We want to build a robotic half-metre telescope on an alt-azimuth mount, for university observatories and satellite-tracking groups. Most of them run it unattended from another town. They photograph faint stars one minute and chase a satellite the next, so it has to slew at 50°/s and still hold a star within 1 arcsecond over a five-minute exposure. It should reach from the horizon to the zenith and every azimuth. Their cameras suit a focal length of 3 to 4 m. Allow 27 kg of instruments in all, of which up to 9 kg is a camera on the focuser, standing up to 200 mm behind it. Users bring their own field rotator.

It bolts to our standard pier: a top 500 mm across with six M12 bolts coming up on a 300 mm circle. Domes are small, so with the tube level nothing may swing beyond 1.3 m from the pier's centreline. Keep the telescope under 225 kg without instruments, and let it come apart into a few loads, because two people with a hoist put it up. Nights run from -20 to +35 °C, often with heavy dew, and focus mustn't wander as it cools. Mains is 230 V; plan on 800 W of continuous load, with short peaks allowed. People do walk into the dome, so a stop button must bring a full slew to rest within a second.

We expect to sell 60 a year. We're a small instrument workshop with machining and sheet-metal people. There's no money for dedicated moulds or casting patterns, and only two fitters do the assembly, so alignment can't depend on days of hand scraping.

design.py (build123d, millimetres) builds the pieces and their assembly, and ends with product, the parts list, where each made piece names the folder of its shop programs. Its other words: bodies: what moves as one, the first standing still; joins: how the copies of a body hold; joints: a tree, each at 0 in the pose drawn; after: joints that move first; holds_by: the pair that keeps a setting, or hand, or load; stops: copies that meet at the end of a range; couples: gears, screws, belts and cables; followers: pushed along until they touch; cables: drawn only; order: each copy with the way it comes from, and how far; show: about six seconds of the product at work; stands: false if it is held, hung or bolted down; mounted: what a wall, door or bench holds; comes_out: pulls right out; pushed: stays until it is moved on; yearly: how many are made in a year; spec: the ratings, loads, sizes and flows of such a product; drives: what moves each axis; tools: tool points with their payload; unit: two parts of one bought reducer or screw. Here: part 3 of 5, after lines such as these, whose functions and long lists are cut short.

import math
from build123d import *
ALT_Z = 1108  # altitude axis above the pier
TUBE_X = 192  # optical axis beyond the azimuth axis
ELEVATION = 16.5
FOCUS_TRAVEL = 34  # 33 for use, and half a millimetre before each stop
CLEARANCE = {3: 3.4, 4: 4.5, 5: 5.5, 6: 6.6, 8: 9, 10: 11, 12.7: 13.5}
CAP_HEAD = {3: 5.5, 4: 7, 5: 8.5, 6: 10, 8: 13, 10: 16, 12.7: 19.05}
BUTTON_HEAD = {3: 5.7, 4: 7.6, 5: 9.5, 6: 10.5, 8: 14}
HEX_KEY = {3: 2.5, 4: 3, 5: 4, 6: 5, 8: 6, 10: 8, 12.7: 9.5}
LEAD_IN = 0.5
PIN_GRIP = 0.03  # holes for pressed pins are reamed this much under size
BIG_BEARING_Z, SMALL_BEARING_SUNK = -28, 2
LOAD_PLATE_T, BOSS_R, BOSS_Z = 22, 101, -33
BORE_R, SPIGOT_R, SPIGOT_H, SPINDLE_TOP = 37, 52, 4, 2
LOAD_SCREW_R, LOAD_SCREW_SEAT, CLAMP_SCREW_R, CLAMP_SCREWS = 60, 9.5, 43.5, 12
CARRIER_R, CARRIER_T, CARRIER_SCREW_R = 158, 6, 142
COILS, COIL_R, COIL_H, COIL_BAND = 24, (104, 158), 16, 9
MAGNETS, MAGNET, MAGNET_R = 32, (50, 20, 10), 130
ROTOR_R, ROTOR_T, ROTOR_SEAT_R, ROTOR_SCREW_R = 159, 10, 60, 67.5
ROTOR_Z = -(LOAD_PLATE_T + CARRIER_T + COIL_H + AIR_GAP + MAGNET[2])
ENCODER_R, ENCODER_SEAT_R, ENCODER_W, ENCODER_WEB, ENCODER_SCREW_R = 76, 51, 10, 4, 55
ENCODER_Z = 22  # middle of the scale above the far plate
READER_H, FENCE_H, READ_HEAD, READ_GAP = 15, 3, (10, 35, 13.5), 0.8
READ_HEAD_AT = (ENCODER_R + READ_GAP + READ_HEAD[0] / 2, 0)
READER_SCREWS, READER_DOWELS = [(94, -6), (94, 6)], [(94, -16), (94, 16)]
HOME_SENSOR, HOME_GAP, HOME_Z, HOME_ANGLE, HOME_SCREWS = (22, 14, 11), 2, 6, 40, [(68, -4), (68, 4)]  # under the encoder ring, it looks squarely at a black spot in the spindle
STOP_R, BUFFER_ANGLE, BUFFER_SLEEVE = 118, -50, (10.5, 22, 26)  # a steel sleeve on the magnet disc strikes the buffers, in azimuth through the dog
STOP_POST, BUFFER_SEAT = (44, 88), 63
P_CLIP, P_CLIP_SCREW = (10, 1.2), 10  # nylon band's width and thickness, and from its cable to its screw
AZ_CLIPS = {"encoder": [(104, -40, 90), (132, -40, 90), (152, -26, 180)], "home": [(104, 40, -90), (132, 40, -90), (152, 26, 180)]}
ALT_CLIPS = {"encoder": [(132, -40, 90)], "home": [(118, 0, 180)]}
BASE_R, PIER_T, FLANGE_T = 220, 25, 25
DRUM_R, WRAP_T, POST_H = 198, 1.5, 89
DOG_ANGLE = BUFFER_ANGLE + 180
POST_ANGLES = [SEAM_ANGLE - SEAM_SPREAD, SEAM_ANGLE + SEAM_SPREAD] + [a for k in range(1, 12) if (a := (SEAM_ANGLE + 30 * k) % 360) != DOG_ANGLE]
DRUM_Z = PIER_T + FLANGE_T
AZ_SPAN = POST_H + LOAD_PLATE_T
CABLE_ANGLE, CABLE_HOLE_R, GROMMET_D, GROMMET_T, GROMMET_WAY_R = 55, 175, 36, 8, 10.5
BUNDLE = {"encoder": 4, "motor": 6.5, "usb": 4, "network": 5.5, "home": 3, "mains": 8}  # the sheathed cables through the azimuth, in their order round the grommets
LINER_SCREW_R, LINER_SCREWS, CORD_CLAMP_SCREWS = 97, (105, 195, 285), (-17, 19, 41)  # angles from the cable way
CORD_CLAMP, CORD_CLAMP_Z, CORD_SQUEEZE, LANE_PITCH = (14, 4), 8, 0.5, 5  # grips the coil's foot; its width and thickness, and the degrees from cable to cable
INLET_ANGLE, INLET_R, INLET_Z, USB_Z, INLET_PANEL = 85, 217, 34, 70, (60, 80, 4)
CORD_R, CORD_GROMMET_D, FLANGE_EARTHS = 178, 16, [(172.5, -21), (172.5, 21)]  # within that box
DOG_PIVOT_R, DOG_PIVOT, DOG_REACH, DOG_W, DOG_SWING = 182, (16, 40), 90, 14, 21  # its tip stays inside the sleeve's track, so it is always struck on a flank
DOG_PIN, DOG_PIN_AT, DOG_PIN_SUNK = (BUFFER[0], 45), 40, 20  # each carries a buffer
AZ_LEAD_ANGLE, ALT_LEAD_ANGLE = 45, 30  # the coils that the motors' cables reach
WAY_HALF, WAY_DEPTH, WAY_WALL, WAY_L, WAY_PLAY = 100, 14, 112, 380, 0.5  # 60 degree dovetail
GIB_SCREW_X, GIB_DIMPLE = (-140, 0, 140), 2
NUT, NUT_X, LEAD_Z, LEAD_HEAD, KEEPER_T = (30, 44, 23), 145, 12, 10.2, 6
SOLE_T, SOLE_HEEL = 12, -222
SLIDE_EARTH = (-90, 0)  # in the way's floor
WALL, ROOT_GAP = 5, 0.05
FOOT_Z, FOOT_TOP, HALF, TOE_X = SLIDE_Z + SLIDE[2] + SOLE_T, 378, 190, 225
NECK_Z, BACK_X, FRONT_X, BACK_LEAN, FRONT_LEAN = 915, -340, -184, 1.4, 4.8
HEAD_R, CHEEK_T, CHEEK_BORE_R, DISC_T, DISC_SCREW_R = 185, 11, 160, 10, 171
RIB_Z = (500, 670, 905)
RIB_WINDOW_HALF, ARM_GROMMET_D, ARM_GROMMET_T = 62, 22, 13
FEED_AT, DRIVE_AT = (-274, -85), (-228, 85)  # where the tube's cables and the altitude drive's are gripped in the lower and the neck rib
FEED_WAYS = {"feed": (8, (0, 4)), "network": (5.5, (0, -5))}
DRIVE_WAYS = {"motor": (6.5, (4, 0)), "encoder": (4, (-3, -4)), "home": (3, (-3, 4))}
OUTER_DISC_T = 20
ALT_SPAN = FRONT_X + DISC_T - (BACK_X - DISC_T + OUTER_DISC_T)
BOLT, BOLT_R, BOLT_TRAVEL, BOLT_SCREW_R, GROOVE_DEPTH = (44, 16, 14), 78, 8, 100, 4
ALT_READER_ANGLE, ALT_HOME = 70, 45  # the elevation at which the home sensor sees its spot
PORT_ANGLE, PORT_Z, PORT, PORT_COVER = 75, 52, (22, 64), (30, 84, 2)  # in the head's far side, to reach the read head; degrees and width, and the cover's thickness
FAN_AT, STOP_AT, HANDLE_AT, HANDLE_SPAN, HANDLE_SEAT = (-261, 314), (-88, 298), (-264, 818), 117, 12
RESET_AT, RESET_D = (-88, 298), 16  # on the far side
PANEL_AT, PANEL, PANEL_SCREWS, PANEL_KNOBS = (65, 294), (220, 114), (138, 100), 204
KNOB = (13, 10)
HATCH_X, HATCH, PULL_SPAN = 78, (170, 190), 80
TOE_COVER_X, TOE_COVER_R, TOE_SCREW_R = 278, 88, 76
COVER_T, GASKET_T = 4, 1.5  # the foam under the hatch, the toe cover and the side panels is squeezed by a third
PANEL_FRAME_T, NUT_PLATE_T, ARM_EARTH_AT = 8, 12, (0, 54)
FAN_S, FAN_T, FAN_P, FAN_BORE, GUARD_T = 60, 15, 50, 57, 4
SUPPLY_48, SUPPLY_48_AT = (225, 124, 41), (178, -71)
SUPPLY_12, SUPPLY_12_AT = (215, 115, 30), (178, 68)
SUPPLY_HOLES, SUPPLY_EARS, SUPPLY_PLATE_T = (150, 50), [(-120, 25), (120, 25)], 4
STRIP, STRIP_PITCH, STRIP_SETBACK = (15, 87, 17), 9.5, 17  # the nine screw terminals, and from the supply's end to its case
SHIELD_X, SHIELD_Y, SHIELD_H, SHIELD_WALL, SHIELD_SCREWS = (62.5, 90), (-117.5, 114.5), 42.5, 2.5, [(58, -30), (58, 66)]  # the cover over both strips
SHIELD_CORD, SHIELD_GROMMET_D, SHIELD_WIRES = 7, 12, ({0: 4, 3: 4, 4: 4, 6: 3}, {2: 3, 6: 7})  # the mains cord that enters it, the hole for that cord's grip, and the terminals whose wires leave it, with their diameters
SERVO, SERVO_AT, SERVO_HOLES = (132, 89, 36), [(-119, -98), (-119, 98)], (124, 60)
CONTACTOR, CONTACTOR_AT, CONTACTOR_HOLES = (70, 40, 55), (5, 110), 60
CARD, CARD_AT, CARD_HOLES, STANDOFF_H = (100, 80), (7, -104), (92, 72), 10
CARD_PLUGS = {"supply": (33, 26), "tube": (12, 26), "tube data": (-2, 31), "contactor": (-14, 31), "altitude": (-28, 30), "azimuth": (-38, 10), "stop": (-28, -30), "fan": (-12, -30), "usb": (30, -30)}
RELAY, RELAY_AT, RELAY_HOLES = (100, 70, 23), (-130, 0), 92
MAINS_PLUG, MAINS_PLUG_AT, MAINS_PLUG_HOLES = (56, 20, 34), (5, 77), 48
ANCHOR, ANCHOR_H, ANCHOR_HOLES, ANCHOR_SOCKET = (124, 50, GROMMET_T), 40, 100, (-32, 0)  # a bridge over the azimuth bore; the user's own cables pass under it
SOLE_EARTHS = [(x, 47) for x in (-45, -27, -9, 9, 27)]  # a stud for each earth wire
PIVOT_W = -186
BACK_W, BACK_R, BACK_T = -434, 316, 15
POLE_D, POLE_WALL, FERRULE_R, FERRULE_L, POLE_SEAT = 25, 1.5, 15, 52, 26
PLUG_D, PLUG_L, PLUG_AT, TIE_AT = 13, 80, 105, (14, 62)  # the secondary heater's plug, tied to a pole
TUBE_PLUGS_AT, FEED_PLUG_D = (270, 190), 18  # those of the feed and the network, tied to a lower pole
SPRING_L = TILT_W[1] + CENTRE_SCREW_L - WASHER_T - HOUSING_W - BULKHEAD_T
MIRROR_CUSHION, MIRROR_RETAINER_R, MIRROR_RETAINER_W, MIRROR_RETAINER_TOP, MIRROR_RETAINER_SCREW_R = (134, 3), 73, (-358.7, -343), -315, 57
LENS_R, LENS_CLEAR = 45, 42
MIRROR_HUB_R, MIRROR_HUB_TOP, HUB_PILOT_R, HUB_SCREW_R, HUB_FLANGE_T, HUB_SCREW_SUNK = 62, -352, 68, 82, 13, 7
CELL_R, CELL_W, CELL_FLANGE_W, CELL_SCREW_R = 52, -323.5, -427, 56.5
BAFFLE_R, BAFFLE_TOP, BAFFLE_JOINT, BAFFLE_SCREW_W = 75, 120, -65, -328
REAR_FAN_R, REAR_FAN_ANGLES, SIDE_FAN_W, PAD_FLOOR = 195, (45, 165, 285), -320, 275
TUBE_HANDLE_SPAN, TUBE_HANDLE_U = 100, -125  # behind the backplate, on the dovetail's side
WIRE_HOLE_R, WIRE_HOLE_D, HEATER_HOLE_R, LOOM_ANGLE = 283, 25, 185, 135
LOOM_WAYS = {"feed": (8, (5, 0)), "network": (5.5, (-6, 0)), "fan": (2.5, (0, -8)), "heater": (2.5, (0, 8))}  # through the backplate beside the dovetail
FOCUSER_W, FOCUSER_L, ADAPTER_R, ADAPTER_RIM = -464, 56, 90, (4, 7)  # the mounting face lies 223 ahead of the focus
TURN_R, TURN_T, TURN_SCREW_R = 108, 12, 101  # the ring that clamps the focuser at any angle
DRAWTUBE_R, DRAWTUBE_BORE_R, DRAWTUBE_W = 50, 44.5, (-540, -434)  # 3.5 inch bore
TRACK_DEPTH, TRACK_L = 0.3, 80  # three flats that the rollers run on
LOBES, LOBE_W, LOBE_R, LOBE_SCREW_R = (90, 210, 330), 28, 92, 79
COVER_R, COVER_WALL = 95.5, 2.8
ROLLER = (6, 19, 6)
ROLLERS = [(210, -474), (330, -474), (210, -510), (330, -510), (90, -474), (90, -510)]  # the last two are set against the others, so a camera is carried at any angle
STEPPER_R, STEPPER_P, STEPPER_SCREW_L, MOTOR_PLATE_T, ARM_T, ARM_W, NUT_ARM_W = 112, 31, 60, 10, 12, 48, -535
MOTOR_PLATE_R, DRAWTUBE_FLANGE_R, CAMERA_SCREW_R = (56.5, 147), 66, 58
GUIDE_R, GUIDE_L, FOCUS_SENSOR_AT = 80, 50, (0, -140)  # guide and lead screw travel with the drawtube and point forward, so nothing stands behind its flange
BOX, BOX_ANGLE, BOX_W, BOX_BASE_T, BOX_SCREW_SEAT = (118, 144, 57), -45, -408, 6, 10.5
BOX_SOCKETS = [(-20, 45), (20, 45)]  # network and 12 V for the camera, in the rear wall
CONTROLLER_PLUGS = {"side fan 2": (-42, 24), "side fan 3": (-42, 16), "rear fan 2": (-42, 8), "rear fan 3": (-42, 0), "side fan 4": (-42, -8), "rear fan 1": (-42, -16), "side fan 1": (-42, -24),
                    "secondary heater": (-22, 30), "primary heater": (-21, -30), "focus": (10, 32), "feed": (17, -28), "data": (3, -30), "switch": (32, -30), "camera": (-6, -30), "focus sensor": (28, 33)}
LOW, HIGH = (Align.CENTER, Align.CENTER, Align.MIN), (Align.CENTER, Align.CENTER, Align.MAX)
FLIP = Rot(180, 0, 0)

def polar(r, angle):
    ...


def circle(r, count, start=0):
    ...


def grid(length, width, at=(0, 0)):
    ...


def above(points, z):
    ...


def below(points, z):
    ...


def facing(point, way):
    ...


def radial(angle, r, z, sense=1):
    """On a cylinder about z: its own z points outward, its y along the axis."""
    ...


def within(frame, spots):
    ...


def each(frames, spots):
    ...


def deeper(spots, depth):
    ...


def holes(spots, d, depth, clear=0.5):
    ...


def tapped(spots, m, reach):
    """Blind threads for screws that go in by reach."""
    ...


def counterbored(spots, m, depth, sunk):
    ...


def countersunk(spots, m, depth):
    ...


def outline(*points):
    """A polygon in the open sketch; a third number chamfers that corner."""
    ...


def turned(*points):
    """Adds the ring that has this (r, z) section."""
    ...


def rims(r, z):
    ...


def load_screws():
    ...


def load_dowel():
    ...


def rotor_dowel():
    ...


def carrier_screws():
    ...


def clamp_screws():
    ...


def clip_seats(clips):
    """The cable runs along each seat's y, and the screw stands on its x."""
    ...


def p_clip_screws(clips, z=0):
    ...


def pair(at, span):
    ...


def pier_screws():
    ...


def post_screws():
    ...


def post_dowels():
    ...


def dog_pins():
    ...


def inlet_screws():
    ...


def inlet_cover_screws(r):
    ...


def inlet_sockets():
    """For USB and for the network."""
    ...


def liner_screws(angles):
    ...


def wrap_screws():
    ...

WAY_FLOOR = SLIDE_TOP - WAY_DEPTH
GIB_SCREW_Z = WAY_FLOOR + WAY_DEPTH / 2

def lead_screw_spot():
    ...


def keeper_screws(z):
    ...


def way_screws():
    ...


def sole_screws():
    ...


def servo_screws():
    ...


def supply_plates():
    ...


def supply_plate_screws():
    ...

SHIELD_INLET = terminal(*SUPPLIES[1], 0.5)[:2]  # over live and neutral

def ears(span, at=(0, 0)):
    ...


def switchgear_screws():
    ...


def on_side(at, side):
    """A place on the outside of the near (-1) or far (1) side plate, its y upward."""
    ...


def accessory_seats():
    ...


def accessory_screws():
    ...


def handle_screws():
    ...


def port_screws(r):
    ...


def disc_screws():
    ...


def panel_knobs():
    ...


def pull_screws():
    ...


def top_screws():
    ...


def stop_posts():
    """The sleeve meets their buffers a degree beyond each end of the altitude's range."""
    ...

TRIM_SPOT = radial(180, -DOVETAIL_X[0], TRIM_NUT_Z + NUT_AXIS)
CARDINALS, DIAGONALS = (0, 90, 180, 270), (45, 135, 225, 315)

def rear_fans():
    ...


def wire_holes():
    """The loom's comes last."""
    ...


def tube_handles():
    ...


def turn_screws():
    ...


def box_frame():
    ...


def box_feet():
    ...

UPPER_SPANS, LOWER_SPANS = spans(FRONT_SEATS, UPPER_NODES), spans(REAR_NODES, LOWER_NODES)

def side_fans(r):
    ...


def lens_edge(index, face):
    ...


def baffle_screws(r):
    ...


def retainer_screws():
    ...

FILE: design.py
def make_lens_cell():
    seat, bore, flange = lens_edge(1, 1), LENS_R + 0.05, CELL_SCREW_R + 4
    with BuildPart() as part:
        turned((bore, CELL_W, LEAD_IN), (CELL_R, CELL_W, LEAD_IN), (CELL_R, CELL_FLANGE_W), (flange, CELL_FLANGE_W), (flange, CELL_FLANGE_W - 5, LEAD_IN),
               (LENS_CLEAR + 0.5, CELL_FLANGE_W - 5, LEAD_IN), (LENS_CLEAR + 0.5, seat), (bore, seat))
        holes(above(circle(CELL_SCREW_R, 4), CELL_FLANGE_W - 0.5), CLEARANCE[3], 5)
        tapped(above(retainer_screws(), CELL_W), 3, 6)
    return part.part


def make_lens_spacer():
    with BuildPart() as part:
        turned((LENS_CLEAR + 0.3, lens_edge(1, 0)), (LENS_R, lens_edge(1, 0), 0.3), (LENS_R, lens_edge(0, 1), 0.3), (LENS_CLEAR + 0.3, lens_edge(0, 1)))
    return part.part


def make_lens_retainer():  # seats on the cell and squeezes an O-ring on to the glass by 18 per cent
    with BuildPart() as part:
        with BuildSketch():
            Circle(CELL_R - 0.2)
            Circle(LENS_CLEAR + 0.5, mode=Mode.SUBTRACT)
        extrude(amount=2)
        holes(above(retainer_screws(), 2), CLEARANCE[3], 2)
    return part.part


def light_stops(r, heights):
    return [p for w in heights for p in ((r, w + 2), (r - 3, w + 1), (r - 3, w), (r, w))]


def make_lower_baffle():
    socket, outside, foot, neck = MIRROR_HUB_R + 0.25, BAFFLE_R - 5.75, MIRROR_RETAINER_W[1], MIRROR_RETAINER_TOP
    with BuildPart() as part:
        turned((socket, foot, LEAD_IN), (outside - 1, foot), (outside - 1, neck + 5), (outside, neck + 8), (outside, BAFFLE_JOINT + 20, LEAD_IN), (outside - 2.5, BAFFLE_JOINT + 20),
               *light_stops(outside - 2.5, range(BAFFLE_JOINT - 20, neck + 20, -45)), (outside - 2.5, neck + 8), (socket, neck))
        holes(baffle_screws(outside - 1), CLEARANCE[4], 7)
    return part.part


def make_upper_baffle():
    socket, inside = BAFFLE_R - 5.5, BAFFLE_R - 2.5
    with BuildPart() as part:
        turned((socket, BAFFLE_JOINT, LEAD_IN), (BAFFLE_R - 2, BAFFLE_JOINT), (BAFFLE_R, BAFFLE_JOINT + 25), (BAFFLE_R, BAFFLE_TOP), (inside, BAFFLE_TOP), *light_stops(inside, range(BAFFLE_TOP - 70, BAFFLE_JOINT + 40, -35)),
               (inside, BAFFLE_JOINT + 27), (socket - 3, BAFFLE_JOINT + 22), (socket - 3, BAFFLE_JOINT + 20), (socket, BAFFLE_JOINT + 20))
    return part.part


# ---- Focuser
FOCUSER_END = FOCUSER_W - FOCUSER_L
ROLLER_R = DRAWTUBE_R - TRACK_DEPTH + ROLLER[1] / 2
MOTOR_FACE = FOCUSER_END + MOTOR_PLATE_T
PLATE_SCREWS = grid(34, 20, (0, -73))
ARM_FRONT = NUT_ARM_W + ARM_T


def lobe_screws():
    return [polar(LOBE_SCREW_R, a) for a in LOBES]


def nut_arm_screws():
    return [polar(CAMERA_SCREW_R, a) for a in (30, 150, 210, 256, 284, 330)]


def roller_axle(angle, w):
    return facing((*polar(ROLLER_R, angle), w), (*polar(1, angle - 90 if angle == LOBES[1] else angle + 90), 0))  # each pin goes in from the side away from the motor


def roller_set_screws(r):
    return each([radial(angle, r, w) for angle, w in ROLLERS[-2:]], above([(-7.5, 0), (7.5, 0)], 0))


def focuser_cover_screws(r):
    return [radial(a, r, FOCUSER_END + FOCUSER_L / 2) for a in LOBES]


def make_focuser_adapter():  # turns in the backplate's bore
    back, bore, rim = BACK_W - BACK_T, CELL_SCREW_R + 4.5, ADAPTER_R + ADAPTER_RIM[0]
    with BuildPart() as part:
        turned((bore, FOCUSER_W, LEAD_IN), (ADAPTER_R, FOCUSER_W, 1), (ADAPTER_R, back - ADAPTER_RIM[1]), (rim, back - ADAPTER_RIM[1], LEAD_IN), (rim, back, LEAD_IN),
               (HUB_PILOT_R, back), (HUB_PILOT_R, back + 4, LEAD_IN), (bore, back + 4, LEAD_IN))
        holes(below(lobe_screws(), FOCUSER_W), 6, back - FOCUSER_W)
    return part.part


def make_focuser_clamp():  # stands 0.3 clear of the backplate, so that its screws clamp the adapter's rim; z = 0 is the backplate
    bore, recess, lip = ADAPTER_R + 0.3, ADAPTER_R + ADAPTER_RIM[0] + 0.3, -ADAPTER_RIM[1] - 0.02
    with BuildPart() as part:
        turned((bore, -TURN_T, LEAD_IN), (TURN_R, -TURN_T, 1), (TURN_R, -0.3, LEAD_IN), (recess, -0.3, LEAD_IN), (recess, lip), (bore, lip))
        counterbored(below(turn_screws(), -TURN_T), 5, TURN_T, 5.5)
    return part.part


def make_focuser_body():
    with BuildPart() as part:
        with BuildSketch(Plane.XY.offset(FOCUSER_END)):
            Circle(DRAWTUBE_R + 6)
            for angle, reach, width in (*[(a, LOBE_R, LOBE_W) for a in LOBES], (270, GUIDE_R + 10, ARM_W)):
                with Locations(Rot(0, 0, angle) * Pos(reach / 2, 0)):
                    RectangleRounded(reach, width, 6)
            fillet([v for v in vertices() if abs(math.hypot(v.X, v.Y) - DRAWTUBE_R - 6) < 0.01 and abs(v.Y) > 1], 6.5)
            Circle(DRAWTUBE_R + 0.3, mode=Mode.SUBTRACT)
        extrude(amount=FOCUSER_L)
        with Locations((0, 0.2 - MOTOR_PLATE_R[0], FOCUSER_END)):
            Box(ARM_W + 2, GUIDE_R, MOTOR_PLATE_T, align=(Align.CENTER, Align.MAX, Align.MIN), mode=Mode.SUBTRACT)  # the motor's plate lies flush in this rebate
        for angle, w in ROLLERS:
            face, way = (FOCUSER_W, -1) if w > FOCUSER_W - FOCUSER_L / 2 else (FOCUSER_END, 1)
            with BuildSketch(Plane.XY.offset(face)):
                SlotCenterPoint(polar(ROLLER_R - 2, angle), polar(ROLLER_R + ROLLER[1] / 2, angle), ROLLER[2] + 0.6)
            extrude(amount=w - face + way * 10.5, mode=Mode.SUBTRACT)
        axles = deeper([roller_axle(*at) for at in ROLLERS], -LOBE_W / 2 - 1)
        holes(axles[:-2], ROLLER[0] - PIN_GRIP, LOBE_W + 2.5)
        holes(axles[-2:], ROLLER[0] + 0.5, LOBE_W + 2.5)  # two set screws press each of these pins inward and take up all play
        holes(roller_set_screws(LOBE_R), CLEARANCE[4], 18)
        holes(roller_set_screws(LOBE_R), 4, LOBE_R - ROLLER_R)
        tapped(focuser_cover_screws(LOBE_R), 4, 4.5)
        counterbored(below(lobe_screws(), FOCUSER_END), 6, FOCUSER_L, 7)
        tapped(below(PLATE_SCREWS, MOTOR_FACE), 5, 10)
        holes(above([(0, -GUIDE_R)], FOCUSER_W), 8.5, FOCUSER_L)
        holes(above([(0, -GUIDE_R)], FOCUSER_W), 14, FOCUSER_W - (ARM_FRONT + GUIDE_L - FOCUS_TRAVEL))  # its floor stops the guide's head
    return part.part


def plate_plan(wider, longer, radius):
    """The outline of the motor's plate, grown at its sides and at its outer end."""
    near, far = MOTOR_PLATE_R[0], MOTOR_PLATE_R[1] + longer
    with BuildSketch(mode=Mode.PRIVATE) as plan:
        with Locations((0, -(near + far) / 2)):
            RectangleRounded(ARM_W + 2 * wider, far - near, radius)
    add(plan.sketch)


def make_focuser_cover():
    rear = Plane.XY.offset(FOCUSER_END)
    with BuildPart() as part:
        for inset, mode in ((0, Mode.ADD), (COVER_WALL, Mode.SUBTRACT)):
            with BuildSketch(rear.offset(inset)):
                Circle(COVER_R - inset)
                plate_plan(4 - inset, 6 - inset, 5 - inset)
            extrude(amount=FOCUSER_L - 0.5 - inset, mode=mode)
        with BuildSketch(rear):  # it comes off over the drawtube and the motor's plate
            Circle(DRAWTUBE_FLANGE_R + 0.5)
            plate_plan(0.5, 0.5, 2)
            for angle in LOBES:
                with Locations(Rot(0, 0, angle) * Pos(LOBE_R / 2, 0)):
                    RectangleRounded(LOBE_R + 0.6, LOBE_W + 0.8, 6)
        extrude(amount=COVER_WALL, mode=Mode.SUBTRACT)
        holes(focuser_cover_screws(COVER_R), CLEARANCE[4], COVER_WALL + 1)
        with BuildSketch(Plane.YZ):
            with Locations((-STEPPER_R, FOCUSER_W)):
                SlotCenterToCenter(FOCUSER_L, 8, rotation=90)  # for the cables of the motor and the sensor
        extrude(amount=30, mode=Mode.SUBTRACT)
    return part.part


def make_drawtube():
    rear, front = DRAWTUBE_W
    with BuildPart() as part:
        turned((DRAWTUBE_BORE_R, front, LEAD_IN), (DRAWTUBE_R, front, 1), (DRAWTUBE_R, NUT_ARM_W), (DRAWTUBE_FLANGE_R, NUT_ARM_W, LEAD_IN), (DRAWTUBE_FLANGE_R, rear, LEAD_IN), (DRAWTUBE_BORE_R, rear, LEAD_IN))
        with BuildSketch(Plane.XY.offset(front)):
            with PolarLocations(DRAWTUBE_R - TRACK_DEPTH + 2, len(LOBES), LOBES[0]):
                Rectangle(4, 20)
        extrude(amount=-TRACK_L, mode=Mode.SUBTRACT)
        countersunk(below(nut_arm_screws(), rear), 4, NUT_ARM_W - rear)
        holes(below(circle(CAMERA_SCREW_R, 6), rear), 5, NUT_ARM_W - rear)  # for the camera's adapter
    return part.part


def make_motor_plate():  # screwed down close beside the motor, which carries the camera's weight
    with BuildPart() as part:
        with BuildSketch():
            plate_plan(0, 0, 4)
            with Locations((0, -STEPPER_R)):
                Circle(11.2, mode=Mode.SUBTRACT)  # NEMA 17 pilot
        extrude(amount=-MOTOR_PLATE_T)
        holes(above(grid(STEPPER_P, STEPPER_P, (0, -STEPPER_R)), 0), CLEARANCE[3], MOTOR_PLATE_T)
        holes(above(PLATE_SCREWS, 0), CLEARANCE[5], MOTOR_PLATE_T)
        holes(above([(0, -GUIDE_R)], 0), 8.1, MOTOR_PLATE_T)
        holes(above([FOCUS_SENSOR_AT], 0), 5, MOTOR_PLATE_T)
    return part.part


def make_nut_arm():  # a collar that backs the drawtube's flange all round; its arm carries the lead screw and the guide
    with BuildPart() as part:
        with BuildSketch():
            Circle(DRAWTUBE_FLANGE_R)
            plate_plan(0, 0, 4)
            Circle(DRAWTUBE_R + 0.3, mode=Mode.SUBTRACT)
        extrude(amount=ARM_T)
        holes(above([(0, -STEPPER_R)], ARM_T), 5, ARM_T)
        holes(above([(0, -GUIDE_R)], ARM_T), 6, ARM_T)
        holes(above(nut_arm_screws(), ARM_T), 4, ARM_T)
        holes(above(circle(CAMERA_SCREW_R, 6), ARM_T), CLEARANCE[5], ARM_T)
    return part.part


# ---- Tube controller
def box_screws():
    return grid(BOX[0] - 14, BOX[1] - 14)


def controller_screws():
    return grid(*reversed(CARD_HOLES))


def box_sockets():
    return [facing((x, -BOX[1] / 2, z), (0, -1, 0)) for x, z in BOX_SOCKETS]


TOGGLE_AT = (0, BOX[1] / 2 - 14)


def make_controller_base():
    with BuildPart() as part:
        with BuildSketch():
            RectangleRounded(*BOX[:2], 3)
        extrude(amount=BOX_BASE_T)
        holes(above(box_screws(), BOX_BASE_T), 4, BOX_BASE_T)
        holes(above(controller_screws(), BOX_BASE_T), 3, BOX_BASE_T)
        holes(above(box_feet(), BOX_BASE_T), CLEARANCE[5], BOX_BASE_T)
    return part.part

def make_controller_cover():
    with BuildPart() as part:
        with BuildSketch():
            RectangleRounded(*BOX[:2], 3)
        extrude(amount=BOX[2])
        chamfer(edges().group_by(Axis.Z)[-1], 1)
        with BuildSketch():
            RectangleRounded(BOX[0] - 6, BOX[1] - 6, 2)
            with Locations(*box_screws()):
                RectangleRounded(13, 13, 4, mode=Mode.SUBTRACT)
        extrude(amount=BOX[2] - 3, mode=Mode.SUBTRACT)
        counterbored(above(box_screws(), BOX[2]), 4, BOX[2], BOX[2] - BOX_SCREW_SEAT)
        holes(above([TOGGLE_AT], BOX[2]), 6.2, 3)
        holes(box_sockets(), 12.3, 3)
        with BuildSketch(Plane.XZ.offset(BOX[1] / 2)):
            with Locations((0, 25)):
                SlotOverall(76, 18)  # cable way
        extrude(amount=-3, mode=Mode.SUBTRACT)
    return part.part


def board(*power_plugs):
    with BuildPart() as part:
        with BuildSketch():
            RectangleRounded(*CARD, 2)
        extrude(amount=1.6)
        holes(above(grid(*CARD_HOLES), 1.6), 3.2, 1.6)
        holes(above([(x + side * 6.17, y + 3.175) for x, y in power_plugs for side in (-1, 1)], 1.6), 3, 1.6)  # for the pegs of Mega-Fit headers
    return part.part


def make_interface_card():
    return board(CARD_PLUGS["supply"], CARD_PLUGS["tube"])


def make_controller_board():
    return board(CONTROLLER_PLUGS["feed"])


# ---- Bought parts
def hex_socket(key, top, depth):
    with BuildSketch(Plane.XY.offset(top)) as socket:
        RegularPolygon(key / 2, 6, major_radius=False)
    extrude(socket.sketch, -depth, mode=Mode.SUBTRACT)


def shank(m, length):
    return (0, -length), (m / 2, -length, min(0.12 * m, 0.6))


def cap_screw(m, length):
    with BuildPart() as part:
        turned(*shank(m, length), (m / 2, 0), (CAP_HEAD[m] / 2, 0), (CAP_HEAD[m] / 2, m, 0.1 * m), (0, m))
        hex_socket(HEX_KEY[m], m, 0.55 * m)
    return part.part


def button_screw(m, length):
    r, h = BUTTON_HEAD[m] / 2, 0.55 * m
    with BuildPart() as part:
        with BuildSketch(Plane.XZ):
            with BuildLine():
                Polyline((0.45 * r, h), (0, h), (0, -length), (0.38 * m, -length), (m / 2, 0.12 * m - length), (m / 2, 0), (r, 0), (r, 0.15 * h))
                ThreePointArc((r, 0.15 * h), (0.78 * r, 0.66 * h), (0.45 * r, h))
            make_face()
        revolve(axis=Axis.Z)
        hex_socket(0.62 * m, h, 0.6 * h)
    return part.part


def flat_screw(m, length):
    with BuildPart() as part:
        turned(*shank(m, length), (m / 2, -0.62 * m), (1.12 * m, 0), (0, 0))
        hex_socket(0.62 * m, 0, 0.45 * m)
    return part.part


def set_screw(m, length):
    with BuildPart() as part:
        turned(*shank(m, length), (m / 2, 0), (0, 0))
        hex_socket(m / 2, 0, 0.6 * m)
    return part.part


def stud(m, length):
    with BuildPart() as part:
        turned(*shank(m, length), (m / 2, 0, LEAD_IN), (0, 0))
    return part.part


def shoulder_screw(d, length, m, thread):
    with BuildPart() as part:
        turned(*shank(m, thread), (m / 2, 0), (d / 2 - 0.01, 0), (d / 2 - 0.01, length), (0.8 * d, length), (0.8 * d, length + 0.7 * d, LEAD_IN), (0, length + 0.7 * d))
        hex_socket(d / 2, length + 0.7 * d, 0.4 * d)
    return part.part


def dowel(d, length):
    with BuildPart() as part:
        turned((0, 0), (d / 2, 0, LEAD_IN), (d / 2, length, LEAD_IN), (0, length))
    return part.part


def ring(bore, outside, width):
    with BuildPart() as part:
        turned((bore / 2, 0), (outside / 2, 0), (outside / 2, width), (bore / 2, width))
    return part.part


def hexagon(flats, height):
    with BuildSketch() as section:
        RegularPolygon(flats / 2, 6, major_radius=False)
    extrude(section.sketch, height)


def nut(m, flats, height):
    with BuildPart() as part:
        hexagon(flats, height)
        holes(above([(0, 0)], height), m, height)
    return part.part


def make_lock_nut():
    with BuildPart() as part:
        hexagon(7, 3.2)
        Cylinder(3.3, 5, align=LOW)
        holes(above([(0, 0)], 5), 4, 5)
    return part.part


def o_ring(bore, cord):
    with BuildPart() as part:
        Torus((bore + cord) / 2, cord / 2)
    return part.part


def make_standoff():
    with BuildPart() as part:
        hexagon(5.5, STANDOFF_H)
        Cylinder(1.5, 6, align=HIGH)
        holes(above([(0, 0)], STANDOFF_H), 3, 7)
    return part.part


def make_ring_terminal():
    with BuildPart() as part:
        with BuildSketch():
            Circle(4)
            Rectangle(16, 4, align=(Align.MIN, Align.CENTER))
            Circle(2.15, mode=Mode.SUBTRACT)
        extrude(amount=1)
        with Locations(Location((12, 0, 2.5), (0, 90, 0))):
            Cylinder(2.4, 9)
    return part.part


def make_insert():
    with BuildPart() as part:
        turned((2, 0), (2.5, 0), (2.5, -6), (2, -6))
    return part.part


def grommet(d, ways, length=GROMMET_T):
    """A little over size, so that its hole squeezes it on to the cables; each way is a diameter and a place."""
    with BuildPart() as part:
        turned((0, -length), (d / 2 + 0.5, -length), (d / 2 + 0.5, 0), (d / 2 + 2, 0), (d / 2 + 2, 2), (0, 2))
        for way, at in ways:
            holes(above([at], 2), way, length + 2)
    return part.part


def make_cable_grommet():  # grips each cable, so that no terminal takes the azimuth's twist
    return grommet(GROMMET_D, zip(BUNDLE.values(), circle(GROMMET_WAY_R, len(BUNDLE))))


def make_cord_grommet():
    return grommet(CORD_GROMMET_D, [(BUNDLE["mains"], (0, 0))])


def make_terminal_grommet():
    return grommet(SHIELD_GROMMET_D, [(SHIELD_CORD, (0, 0))], SHIELD_WALL + 2)


def make_feed_grommet():
    return grommet(ARM_GROMMET_D, FEED_WAYS.values(), ARM_GROMMET_T)


def make_drive_grommet():
    return grommet(ARM_GROMMET_D, DRIVE_WAYS.values(), ARM_GROMMET_T)


def make_edge_grommet():  # for the user's cables
    return grommet(ARM_GROMMET_D, [(16, (0, 0))], ARM_GROMMET_T)


def make_wire_grommet():
    return grommet(WIRE_HOLE_D, [(3.5, (0, 0))])


def make_loom_grommet():  # its ways are mirrored, since it goes in from behind
    return grommet(WIRE_HOLE_D, [(d, (x, -y)) for d, (x, y) in LOOM_WAYS.values()])


def p_clip(d):
    width, band = P_CLIP
    with BuildPart() as part:
        with BuildSketch(Plane.XZ):
            Rectangle(P_CLIP_SCREW + width / 2, 2 * band, align=Align.MIN)
            with Locations((0, d / 2 + band)):
                Circle(d / 2 + band)
                Circle(d / 2, mode=Mode.SUBTRACT)
        extrude(amount=width / 2, both=True)
        fillet(edges().filter_by(Axis.Z).group_by(Axis.X)[-1], 0.4 * width)
        holes(above([(P_CLIP_SCREW, 0)], 2 * band), 4.4, 2 * band)
    return part.part


def make_panel_knob():
    d, height = KNOB
    with BuildPart() as part:
        turned(*shank(6, 12), (3, 0), (d / 2, 0, LEAD_IN), (d / 2, height, 1), (0, height))
        with PolarLocations(d / 2 + 0.1, 20):
            Cylinder(0.5, height, align=LOW, mode=Mode.SUBTRACT)  # straight knurl
    return part.part


def make_reset_button():
    with BuildPart() as part:
        turned((0, -26), (7, -26), (7, -15), (RESET_D / 2, -15), (RESET_D / 2, 0), (9, 0), (9, 2, 0.8), (6, 2), (6, 2.3), (0, 2.3))
        with Locations((-4, 0, -26), (4, 0, -26)):
            Box(0.5, 2.8, 7, align=HIGH)
    return part.part


def in_line_plug(d):
    r, middle = d / 2, PLUG_L / 2
    with BuildPart() as part:
        turned((0, 0), (r - 3.5, 0), (r, 10), (r, middle - 6), (r - 1, middle - 6), (r - 1, middle + 6), (r, middle + 6), (r, PLUG_L - 6), (r - 3.5, PLUG_L), (0, PLUG_L))
    return part.part


def cable_tie(d):  # round the pole and a plug of this diameter
    reach = (POLE_D + d) / 2
    lean = math.degrees(math.acos((POLE_D - d) / 2 / reach))
    with BuildPart() as part:
        with BuildSketch():
            for grow, mode in ((1, Mode.ADD), (0, Mode.SUBTRACT)):
                large, small = POLE_D / 2 + grow, d / 2 + grow
                a, b = Vector(polar(large, lean)), Vector(reach, 0) + Vector(polar(small, lean))
                with BuildLine():
                    ThreePointArc(a, (-large, 0), (a.X, -a.Y))
                    Line((a.X, -a.Y), (b.X, -b.Y))
                    ThreePointArc((b.X, -b.Y), (reach + small, 0), b)
                    Line(b, a)
                make_face(mode=mode)
            with Locations((reach + d / 2 + 2.5, 0)):
                Rectangle(4, 5)  # the ratchet
        extrude(amount=3.6)
    return part.part


def make_collimation_spring():
    return ring(9, 14, SPRING_L)


def make_fan_frame():
    with BuildPart() as part:
        with BuildSketch(Plane.XY, Plane.XY.offset(FAN_T - 3)):
            RectangleRounded(FAN_S, FAN_S, 4.2)
        extrude(amount=3)
        Cylinder(FAN_S / 2 - 0.2, FAN_T, align=LOW)
        with GridLocations(FAN_P, FAN_P, 2, 2):
            Cylinder(4.5, FAN_T, align=LOW)
        Cylinder(FAN_BORE / 2, FAN_T, align=LOW, mode=Mode.SUBTRACT)
        Cylinder(14, 2.5, align=LOW)
        with PolarLocations(21, 3, -90):
            Box(16, 3.8, 2.5, align=LOW)
        holes(above(grid(FAN_P, FAN_P), FAN_T), 4.3, FAN_T)
    return part.part


def make_fan_rotor():
    with BuildPart() as part:
        turned((0, 2.6), (14, 2.6), (14, FAN_T - 0.5, 1), (0, FAN_T - 0.5))
        with PolarLocations(19.5, 7):
            with Locations(Location((0, 0, 8.8), (35, 0, 0))):
                Box(15, 15, 1)
    return part.part


def make_fan_guard():
    with BuildPart() as part:
        with BuildSketch():
            RectangleRounded(FAN_S + 4, FAN_S + 4, 5)
            for r in (29, 22.5, 16, 9.5):
                Circle(r, mode=Mode.SUBTRACT)
                Circle(r - 4)
            for angle in (-45, 45):
                Rectangle(FAN_S, 2.5, rotation=angle)
        extrude(amount=GUARD_T)
        holes(above(grid(FAN_P, FAN_P), GUARD_T), 4.3, GUARD_T)
    return part.part


def bow(span, height, radius, section):
    """A handle's bar, from foot to foot along y."""
    with BuildLine(Plane.YZ) as path:
        FilletPolyline((-span / 2, 0), (-span / 2, height), (span / 2, height), (span / 2, 0), radius=radius)
    sweep(Pos(0, -span / 2) * section, path.line)


def bridge_handle(span, height, bar):
    with BuildPart() as part:
        with BuildSketch(mode=Mode.PRIVATE) as section:
            RectangleRounded(*bar, 8)
        bow(span, height, 20, section.sketch)
        counterbored(above(pair((0, 0), span), 50), 6, 50, 50 - HANDLE_SEAT)
    return part.part


def make_handle():
    return bridge_handle(HANDLE_SPAN, 36, (25, 19))


def make_tube_handle():
    return bridge_handle(TUBE_HANDLE_SPAN, 31, (22, 18))


def make_pull():
    with BuildPart() as part:
        with BuildSketch(mode=Mode.PRIVATE) as section:
            Circle(3.5)
        bow(PULL_SPAN, 37, 8, section.sketch)
        holes(below(pair((0, 0), PULL_SPAN), 0), 4, 10)
    return part.part


def make_stop_body():
    with BuildPart() as part:
        turned((0, -13), (11, -13), (11, 0), (14.75, 0), (14.75, 11, 1), (9.15, 11), (9.15, 5.2), (0, 5.2))
    return part.part


def make_stop_head():
    with BuildPart() as part:
        turned((0, 10.2), (9, 10.2), (9, 20), (20, 20, 1.5), (20, 39), (0, 39))
        fillet(rims(20, 39), 9.5)
    return part.part


def make_stop_contacts():
    with BuildPart() as part:
        with Locations((0, 0, -13)):
            Box(29.5, 29.5, 6, align=HIGH)
        with Locations((-5, 0, -19), (5, 0, -19)):
            Box(9.7, 38, 28, align=HIGH)
        holes(below(grid(10, 28), -47), 6.5, 3)
    return part.part


def make_mains_inlet():
    with BuildPart() as part:
        with BuildSketch():
            RectangleRounded(51.5, 31, 2)
            SlotOverall(50, 14, rotation=90)
        extrude(amount=3)
        with BuildSketch():
            RectangleRounded(47, 27, 2)
        extrude(amount=-24)
        with BuildSketch(Plane.XY.offset(3)):
            outline((-22, -7), (-18, -12), (-5.5, -12), (-5.5, 12), (-18, 12), (-22, 7))  # IEC 60320 C14
        extrude(amount=-17, mode=Mode.SUBTRACT)
        with Locations((-12, -7, -14), (-16, 0, -14), (-12, 7, -14)):
            Box(4, 2, 14, align=LOW)
        with Locations((14, 0, 3)):
            Box(12, 20, 3, align=LOW)  # rocker
        with Locations((-15, 0, -24), (14, -7, -24), (14, 7, -24)):
            Box(4.8, 0.8, 6, align=HIGH)
        holes(above(pair((0, 0), 40), 3), CLEARANCE[3], 3)
    return part.part


def make_usb_socket():
    with BuildPart() as part:
        hexagon(15, 4)
        Cylinder(6, 18, align=HIGH)
        with BuildSketch(Plane.XY.offset(4)):
            SlotOverall(8.4, 2.6)
        extrude(amount=-7, mode=Mode.SUBTRACT)
    return part.part


def round_socket():
    with BuildPart() as part:
        hexagon(15, 4)
        Cylinder(6, 18, align=HIGH)
        holes(above([(0, 0)], 4), 8.4, 9)
    return part.part


def supply(size):
    """Its screw terminals lie at -x."""
    length, width, height = size
    with BuildPart() as part:
        with Locations((STRIP_SETBACK / 2, 0)):
            Box(length - STRIP_SETBACK, width, height, align=LOW)
        Box(length, width, 1.5, align=LOW)
        with Locations((STRIP_SETBACK - STRIP[0] / 2 - length / 2, 0)):
            Box(*STRIP, align=LOW)
            with GridLocations(0, STRIP_PITCH, 1, 10):
                Box(STRIP[0], 1.5, 25, align=LOW)
        with Locations((20, 0, height)):
            with GridLocations(12, 0, 12, 1):
                Box(4, width - 30, 3, mode=Mode.SUBTRACT)
        holes(below(grid(*SUPPLY_HOLES), 0), 4, 5.5)
    return part.part


def make_servo_drive():
    """Its plugs for supply, motor, encoder and data lie at +y."""
    length, width, height = SERVO
    with BuildPart() as part:
        Box(length, width, 3, align=LOW)
        with Locations((0, -6)):
            Box(length - 18, width - 12, height, align=LOW)
        with Locations(*[(x, width / 2 - 7, 8) for x in (-42, -14, 14, 42)]):
            Box(22, 14, 14, align=LOW)
        holes(above(grid(*SERVO_HOLES), 3), CLEARANCE[4], 3)
    return part.part


def make_contactor():
    length, width, height = CONTACTOR
    with BuildPart() as part:
        Box(length, width, 3, align=LOW)
        Box(length - 22, width, height - 8, align=LOW)
        with Locations((-12, 0), (12, 0)):
            Cylinder(3, height, align=LOW)
        holes(above(ears(CONTACTOR_HOLES), 3), CLEARANCE[4], 3)
    return part.part


def eared_box(size, span):
    with BuildPart() as part:
        Box(*size[:2], 3, align=LOW)
        Box(span - 12, *size[1:], align=LOW)
        holes(above(ears(span), 3), CLEARANCE[4], 3)
    return part.part


def make_toggle_switch():
    with BuildPart() as part:
        turned((0, -3), (3, -3), (3, 5), (1.35, 5), (1.6, 13.5), (0, 14.7))
        with Locations((0, 0, -3)):
            Box(13, 8, 10, align=HIGH)
            Box(10, 0.8, 15, align=HIGH)
    return part.part


def make_stepper():
    with BuildPart() as part:
        Box(42.3, 42.3, 34, align=HIGH)
        chamfer(edges().filter_by(Axis.Z), 4.5)
        Cylinder(11, 2, align=LOW)
        holes(above([(0, 0)], 2), 14.2, 18.2)
        holes(above([(0, 0)], 2), 8.6, 36)
        holes(above(grid(STEPPER_P, STEPPER_P), 0), 3, 4.8)
    return part.part


def make_stepper_screw():  # it doesn't turn: its end is screwed into the nut arm
    with BuildPart() as part:
        turned(*shank(5, ARM_T), (2.5, 0), (4, 0), (4, STEPPER_SCREW_L, 0.8), (0, STEPPER_SCREW_L))
    return part.part


def make_stepper_nut():  # turns with the motor's rotor
    with BuildPart() as part:
        turned((4.05, -16), (7, -16), (7, 1), (4.05, 1))
    return part.part


# ---- Where every copy stands, body by body
AZIMUTH = Pos(0, 0, DRUM_Z + AZ_SPAN)
FLANGE = Pos(0, 0, DRUM_Z)
ALTITUDE = Pos(FRONT_X + DISC_T, 0, ALT_Z) * Rot(0, 90, 0)
OUTER_DISC = ALTITUDE * Pos(0, 0, -ALT_SPAN)
SADDLE = ALTITUDE * Rot(0, 0, 270 - ELEVATION)
TUBE = Pos(TUBE_X, 0, ALT_Z) * Rot(90 - ELEVATION, 0, 0) * Pos(0, 0, -PIVOT_W)
HERE, SOLE = Location(), Pos(0, 0, FOOT_Z)
INLET = FLANGE * Rot(0, 0, INLET_ANGLE)
CABLE_WAY = Rot(0, 0, CABLE_ANGLE)
DOG = FLANGE * Rot(0, 0, DOG_ANGLE) * Pos(DOG_PIVOT_R, 0)
STOP = on_side(STOP_AT, -1) * Pos(0, 0, 1)
RESET = on_side(RESET_AT, 1)
ELBOW_FAN = on_side(FAN_AT, -1) * Pos(0, 0, -WALL - FAN_T)
PANELS, HANDLES = ([on_side(at, side) for side in (-1, 1)] for at in (PANEL_AT, HANDLE_AT))
ARM_EARTH = PANELS[1] * Pos(*ARM_EARTH_AT, -WALL - PANEL_FRAME_T) * FLIP
ANCHOR_TOP = SOLE * Pos(0, 0, ANCHOR_H + ANCHOR[2])
SLIDE_STUD = AZIMUTH * Pos(*SLIDE_EARTH, WAY_FLOOR) * Rot(0, 0, -45)
HEAD = Pos(BACK_X, 0, ALT_Z) * Rot(0, 90, 0)
CHEEK_PLACES = [HEAD * Pos(0, 0, CHEEK_T) * FLIP, HEAD * Pos(0, 0, FRONT_X - BACK_X - CHEEK_T)]
TRIM = SADDLE * TRIM_SPOT
SERVOS = [SOLE * Pos(*at) * Rot(0, 0, angle) for at, angle in zip(SERVO_AT, (0, 180))]
QUARTERS = [TUBE * Rot(0, 0, a) for a in CARDINALS]
TUBE_FANS = within(TUBE, side_fans(PAD_FLOOR) + [fan * Pos(0, 0, BACK_W - BACK_T) * FLIP for fan in rear_fans()])
CONTROLLER = TUBE * box_frame()
BOX_SOCKET_PLACES = within(CONTROLLER * Pos(0, 0, BOX_BASE_T), box_sockets())
STEPPER = TUBE * Pos(0, -STEPPER_R, MOTOR_FACE) * FLIP
SPANS = UPPER_SPANS + LOWER_SPANS
WIRED_TOP, WIRED_FOOT, WIRED_OUT = UPPER_SPANS[2]
WIRED_POLE = TUBE * Plane(WIRED_TOP, x_dir=(WIRED_FOOT - WIRED_TOP).cross(WIRED_OUT).cross(WIRED_FOOT - WIRED_TOP), z_dir=WIRED_FOOT - WIRED_TOP).location
FEED_FOOT, FEED_TOP, FEED_OUT = max(LOWER_SPANS[4:6], key=lambda span: span[1].Y)
FEED_POLE = TUBE * Plane(FEED_FOOT, x_dir=(FEED_TOP - FEED_FOOT).cross(FEED_OUT), z_dir=FEED_TOP - FEED_FOOT).location
PLUG_SEATS = [WIRED_POLE * Pos(0, 0, PLUG_AT), *[FEED_POLE * Rot(0, 0, -90 * k) * Pos(0, 0, z) for k, z in enumerate(TUBE_PLUGS_AT)]]
PLUGS = {"Heater plug": PLUG_D, "Feed plug": FEED_PLUG_D, "Network plug": PLUG_D}
PLUG_X = (POLE_D + PLUG_D) / 2
PLUG_PLACES = [seat * Pos((POLE_D + d) / 2, 0) for seat, d in zip(PLUG_SEATS, PLUGS.values())]
WIRE_HOLES = each(within(TUBE, wire_holes()), below([(0, 0)], BACK_W - BACK_T))
TUBE_HANDLES = within(TUBE * Pos(0, 0, BACK_W), tube_handles())


def at_z(frame, z):
    return [frame * Pos(0, 0, z)]


def stator(frame, span, far_t, reader_angle, lead_angle, clips):
    big, small = at_z(frame, BIG_BEARING_Z), at_z(frame, SMALL_BEARING_SUNK - span - far_t)
    reader, coils = frame * Pos(0, 0, -span) * Rot(0, 0, reader_angle), -LOAD_PLATE_T - CARRIER_T
    home = reader * Rot(0, 0, HOME_ANGLE)
    return {
        "Large bearing outer ring": big, "Large bearing balls": big, "Small bearing outer ring": small, "Small bearing balls": small,
        "Bearing seal": [frame], "Coil carrier": at_z(frame, -LOAD_PLATE_T),
        "Coil": [frame * Rot(0, 0, lead_angle + 360 * (k - 1) / COILS) * Pos(0, 0, coils) for k in range(COILS)],
        "Carrier screw": within(frame, below(carrier_screws(), coils)),
        "Reader block": [reader], "Reader dowel": within(reader, above(READER_DOWELS, -8)),
        "Reader screw": within(reader, above(READER_SCREWS, READER_H + FENCE_H)),
        "Encoder read head": at_z(reader, READER_H), "Home sensor": [home],
        "Sensor screw": within(reader, above(pair(READ_HEAD_AT, 24), READER_H + READ_HEAD[2])) + within(home, above(HOME_SCREWS, HOME_SENSOR[2])),
        "Encoder clip": within(reader, clip_seats(clips["encoder"])), "Home clip": within(reader, clip_seats(clips["home"])), "Cable clip screw": within(reader, p_clip_screws(clips, 2 * P_CLIP[1])),
    }


def rotor(frame, span, far_t):
    scale, buffer = ENCODER_Z + ENCODER_W / 2 - span, below([polar(STOP_R, BUFFER_ANGLE)], ROTOR_Z - ROTOR_T)
    return {
        "Large bearing inner ring": at_z(frame, BIG_BEARING_Z), "Small bearing inner ring": at_z(frame, SMALL_BEARING_SUNK - span - far_t),
        "Magnet disc": at_z(frame, ROTOR_Z), "Magnet spacer": at_z(frame, ROTOR_Z),
        "Magnet": [frame * Rot(0, 0, 360 * k / MAGNETS) * Pos(MAGNET_R, 0, ROTOR_Z) for k in range(MAGNETS)],
        "Rotor screw": within(frame, below(circle(ROTOR_SCREW_R, 6), ROTOR_Z - ROTOR_T)),
        "Rotor dowel": within(frame, above(rotor_dowel(), ROTOR_Z - 8)),
        "Buffer sleeve": within(frame, buffer), "Buffer screw": within(frame, deeper(buffer, -BUFFER_SLEEVE[2])),
        "Preload shim": at_z(frame, SMALL_BEARING_SUNK - span - far_t),
        "Encoder ring": at_z(frame, scale),
        "Encoder screw": within(frame, below(circle(ENCODER_SCREW_R, 6, 30), scale - ENCODER_WEB)),
        "Load dowel": within(frame, above(load_dowel(), SPINDLE_TOP - 8)),
        "Load screw": within(frame, above(load_screws(), LOAD_SCREW_SEAT)),
    }


def earth_studs(*spots):
    """One wire to each, on a toothed washer that bites into a spot left bare of paint and anodising."""
    return {"Earth washer": list(spots), "Earth terminal": deeper(spots, -0.5), "Earth screw": deeper(spots, -1.5)}


def on_standoffs(frame):
    return {"Standoff": within(frame, above(grid(*CARD_HOLES), 0)), "Board screw": within(frame, above(grid(*CARD_HOLES), STANDOFF_H + 1.6))}


def pole_places(chosen):
    return [TUBE * facing(a, b - a) * Pos(0, 0, POLE_SEAT + 0.1) for a, b, _ in chosen]


CLAMP_RING, HUB = AZIMUTH * Pos(0, 0, SMALL_BEARING_SUNK - AZ_SPAN - FLANGE_T), SADDLE * Pos(0, 0, SMALL_BEARING_SUNK - ALT_SPAN - OUTER_DISC_T)
FAN_HOLES = grid(FAN_P, FAN_P)
BODIES = {
    "base": {
        "Pier plate": [HERE], "Base flange": [FLANGE], "Top plate": [AZIMUTH], "Drum wrap": [FLANGE], "Inlet panel": [INLET],
        "Pier screw": below(pier_screws(), 14),
        "Post": [FLANGE * Rot(0, 0, a) for a in POST_ANGLES],
        "Post dowel": within(FLANGE, above(post_dowels(), -10) + above(post_dowels(), POST_H - 10)),
        "Post screw": within(FLANGE, below(post_screws(), 11.5 - FLANGE_T)) + within(AZIMUTH, above(post_screws(), -8.5)),
        "Wrap screw": within(FLANGE, wrap_screws()),
        "Inlet panel screw": within(FLANGE, above(inlet_screws(), INLET_PANEL[2])),
        "Mains inlet": [INLET * radial(0, INLET_R, INLET_Z)],
        "Inlet screw": within(INLET * radial(0, INLET_R, INLET_Z), above(pair((0, 0), 40), 3)),
        "USB socket": within(INLET, inlet_sockets()[:1]), "Network socket": within(INLET, inlet_sockets()[1:]),
        "Inlet cover": [INLET], "Inlet cover insert": within(INLET, inlet_cover_screws(INLET_R - INLET_PANEL[2])), "Inlet cover screw": within(INLET, inlet_cover_screws(INLET_R)),
        "Dog pivot": [DOG], "Dog pin": within(FLANGE, above(dog_pins(), -DOG_PIN_SUNK)), "Stop buffer": within(FLANGE, above(dog_pins(), 0)),
        "Cable grommet": [FLANGE * CABLE_WAY * Pos(CABLE_HOLE_R, 0) * Rot(0, 0, 240)], "Cord grommet": [INLET * Pos(CORD_R, 0)],
        "Bore liner": [CABLE_WAY], "Liner screw": within(CABLE_WAY, below(liner_screws(LINER_SCREWS), PIER_T - 3)),
        "Cord clamp": at_z(CABLE_WAY, CORD_CLAMP_Z), "Cord clamp screw": within(CABLE_WAY, below(liner_screws(CORD_CLAMP_SCREWS), CORD_CLAMP_Z - CORD_CLAMP[1])),
        **stator(AZIMUTH, AZ_SPAN, FLANGE_T, CABLE_ANGLE, AZ_LEAD_ANGLE, AZ_CLIPS), **earth_studs(*within(INLET, above(FLANGE_EARTHS, 0))),
    },
    "stop dog": {"Stop dog": [DOG]},
    "slide": {
        "Azimuth spindle": [AZIMUTH], "Clamp ring": [CLAMP_RING], "Slide": [AZIMUTH], "Gib": [AZIMUTH],
        "Clamp screw": within(CLAMP_RING, below(clamp_screws(), -3.5)),
        "Gib screw": [AZIMUTH * facing((x, WAY_WALL - 1 - GIB_DIMPLE + 70, GIB_SCREW_Z), (0, 1, 0)) for x in GIB_SCREW_X],
        "Keeper": [AZIMUTH * lead_screw_spot()],
        "Keeper screw": within(AZIMUTH, within(lead_screw_spot(), keeper_screws(KEEPER_T))),
        **rotor(AZIMUTH, AZ_SPAN, FLANGE_T), **earth_studs(SLIDE_STUD),
    },
    "balance screw": {"Balance screw": within(AZIMUTH, deeper([lead_screw_spot()], LEAD_HEAD))},
    "arm": {
        **{name: [HERE] for name in ("Near side", "Far side", "Back plate", "Front plate")},
        "Head band": [HEAD], "Toe band": [Pos(TOE_X, 0, FOOT_Z)], "Floor": [SOLE], "Sole": [SOLE],
        "Cheek": CHEEK_PLACES, "Disc dowel": each(CHEEK_PLACES, above([(0, DISC_SCREW_R)], 0)),
        "Port cover": [HEAD], "Port screw": within(HEAD, port_screws(HEAD_R + PORT_COVER[2])),
        **{name: at_z(HERE, z) for name, z in zip(("Lower rib", "Middle rib", "Neck rib"), RIB_Z)},
        "Top frame": at_z(HERE, FOOT_TOP - WALL), "Panel frame": deeper(PANELS, WALL), "Handle plate": deeper(HANDLES, WALL), "Accessory plate": deeper(accessory_seats(), WALL),
        "Sole screw": below(sole_screws(), FOOT_Z - SOLE_T),
        "Cable anchor": [ANCHOR_TOP], "Anchor spacer": above(ears(ANCHOR_HOLES), FOOT_Z), "Anchor screw": within(ANCHOR_TOP, above(ears(ANCHOR_HOLES), 0)),
        "Cable grommet": [ANCHOR_TOP * CABLE_WAY * Rot(0, 0, 60)], "Network socket": within(ANCHOR_TOP, above([ANCHOR_SOCKET], 0)),
        "Balance dovetail": [AZIMUTH], "Way screw": within(AZIMUTH, below(way_screws(), WAY_FLOOR + WAY_PLAY + 8.5)),
        "Balance nut": [AZIMUTH * Pos(NUT_X, 0, WAY_FLOOR + WAY_PLAY)],
        "Balance nut screw": within(AZIMUTH, below(pair((NUT_X, 0), 28), WAY_FLOOR + WAY_PLAY - NUT[2] + 9)),
        "Supply plate": within(SOLE, supply_plates()), "Supply plate screw": above(supply_plate_screws(), FOOT_Z + SUPPLY_PLATE_T),
        "Motor supply": above([SUPPLY_48_AT], FOOT_Z + SUPPLY_PLATE_T), "Auxiliary supply": above([SUPPLY_12_AT], FOOT_Z + SUPPLY_PLATE_T),
        "Supply screw": each(within(SOLE, supply_plates()), below(grid(*SUPPLY_HOLES), 0)),
        "Terminal cover": [SOLE * Rot(0, 0, 90)], "Terminal cover screw": within(SOLE, above(SHIELD_SCREWS, SHIELD_H)), "Terminal grommet": within(SOLE, above([SHIELD_INLET], SHIELD_H)),
        "Feed grommet": [Pos(*FEED_AT, z) * Rot(0, 0, -90) for z in RIB_Z[::2]], "Drive grommet": [Pos(*DRIVE_AT, z) for z in RIB_Z[::2]],
        "Servo drive": SERVOS, "Contactor": above([CONTACTOR_AT], FOOT_Z), "Safety relay": above([RELAY_AT], FOOT_Z), "Mains plug": above([MAINS_PLUG_AT], FOOT_Z),
        "Drive screw": above(servo_screws() + switchgear_screws(), FOOT_Z + 3),
        "Interface card": above([CARD_AT], FOOT_Z + STANDOFF_H), **on_standoffs(SOLE * Pos(*CARD_AT)), **earth_studs(*[SOLE * Pos(*at) * Rot(0, 0, 90) for at in SOLE_EARTHS], ARM_EARTH),
        "Side panel": PANELS, "Panel gasket": deeper(PANELS, WALL), "Panel screw": each(PANELS, above(grid(*PANEL_SCREWS), 0)), "Panel knob": each(PANELS, above(panel_knobs(), 0)),
        "Hatch": [Pos(HATCH_X, 0, FOOT_TOP)], "Toe cover": [Pos(TOE_COVER_X, 0, FOOT_TOP)], "Cover screw": above(top_screws(), FOOT_TOP),
        "Hatch gasket": [Pos(HATCH_X, 0, FOOT_TOP - WALL)], "Toe gasket": [Pos(TOE_COVER_X, 0, FOOT_TOP - WALL)],
        "Hatch pull": [Pos(HATCH_X, 0, FOOT_TOP) * Rot(0, 0, 90)], "Pull screw": within(Pos(HATCH_X, 0), below(pull_screws(), FOOT_TOP - COVER_T)),
        "Handle": HANDLES, "Handle screw": each(HANDLES, above(handle_screws(), HANDLE_SEAT)),

        "Accessory screw": accessory_screws(),
        "Fan frame": [ELBOW_FAN], "Fan rotor": [ELBOW_FAN], "Fan guard": [on_side(FAN_AT, side) for side in (-1, 1)],
        "Elbow fan screw": within(on_side(FAN_AT, -1), above(FAN_HOLES, GUARD_T)), "Elbow fan nut": within(ELBOW_FAN, below(FAN_HOLES, 0)),
        "Guard screw": within(on_side(FAN_AT, 1), above(FAN_HOLES, GUARD_T)),
        "Stop legend": deeper([STOP], 1), "Stop body": [STOP], "Stop nut": deeper([STOP], WALL + 6), "Stop contacts": [STOP],
        "Reset button": [RESET], "Reset nut": deeper([RESET], WALL + 3),
        "Inner disc": [ALTITUDE], "Outer disc": [OUTER_DISC],
        "Disc screw": within(ALTITUDE, above(disc_screws(), -5.5)) + within(OUTER_DISC, below(disc_screws(), 5.5 - OUTER_DISC_T)),
        "Stop post": within(OUTER_DISC, above(stop_posts(), 0)), "Stop post stud": within(OUTER_DISC, above(stop_posts(), 15)), "Stop buffer": within(OUTER_DISC, above(stop_posts(), BUFFER_SEAT)),
        **stator(ALTITUDE, ALT_SPAN, OUTER_DISC_T, ALT_READER_ANGLE, ALT_LEAD_ANGLE, ALT_CLIPS),
    },
    "stop button": {"Stop head": [STOP]},
    "lock screw": {"Lock screw": within(OUTER_DISC, below([(BOLT_SCREW_R, 0)], GROOVE_DEPTH - OUTER_DISC_T - BOLT[2]))},
    "lock bolt": {"Lock bolt": at_z(OUTER_DISC, GROOVE_DEPTH - OUTER_DISC_T)},
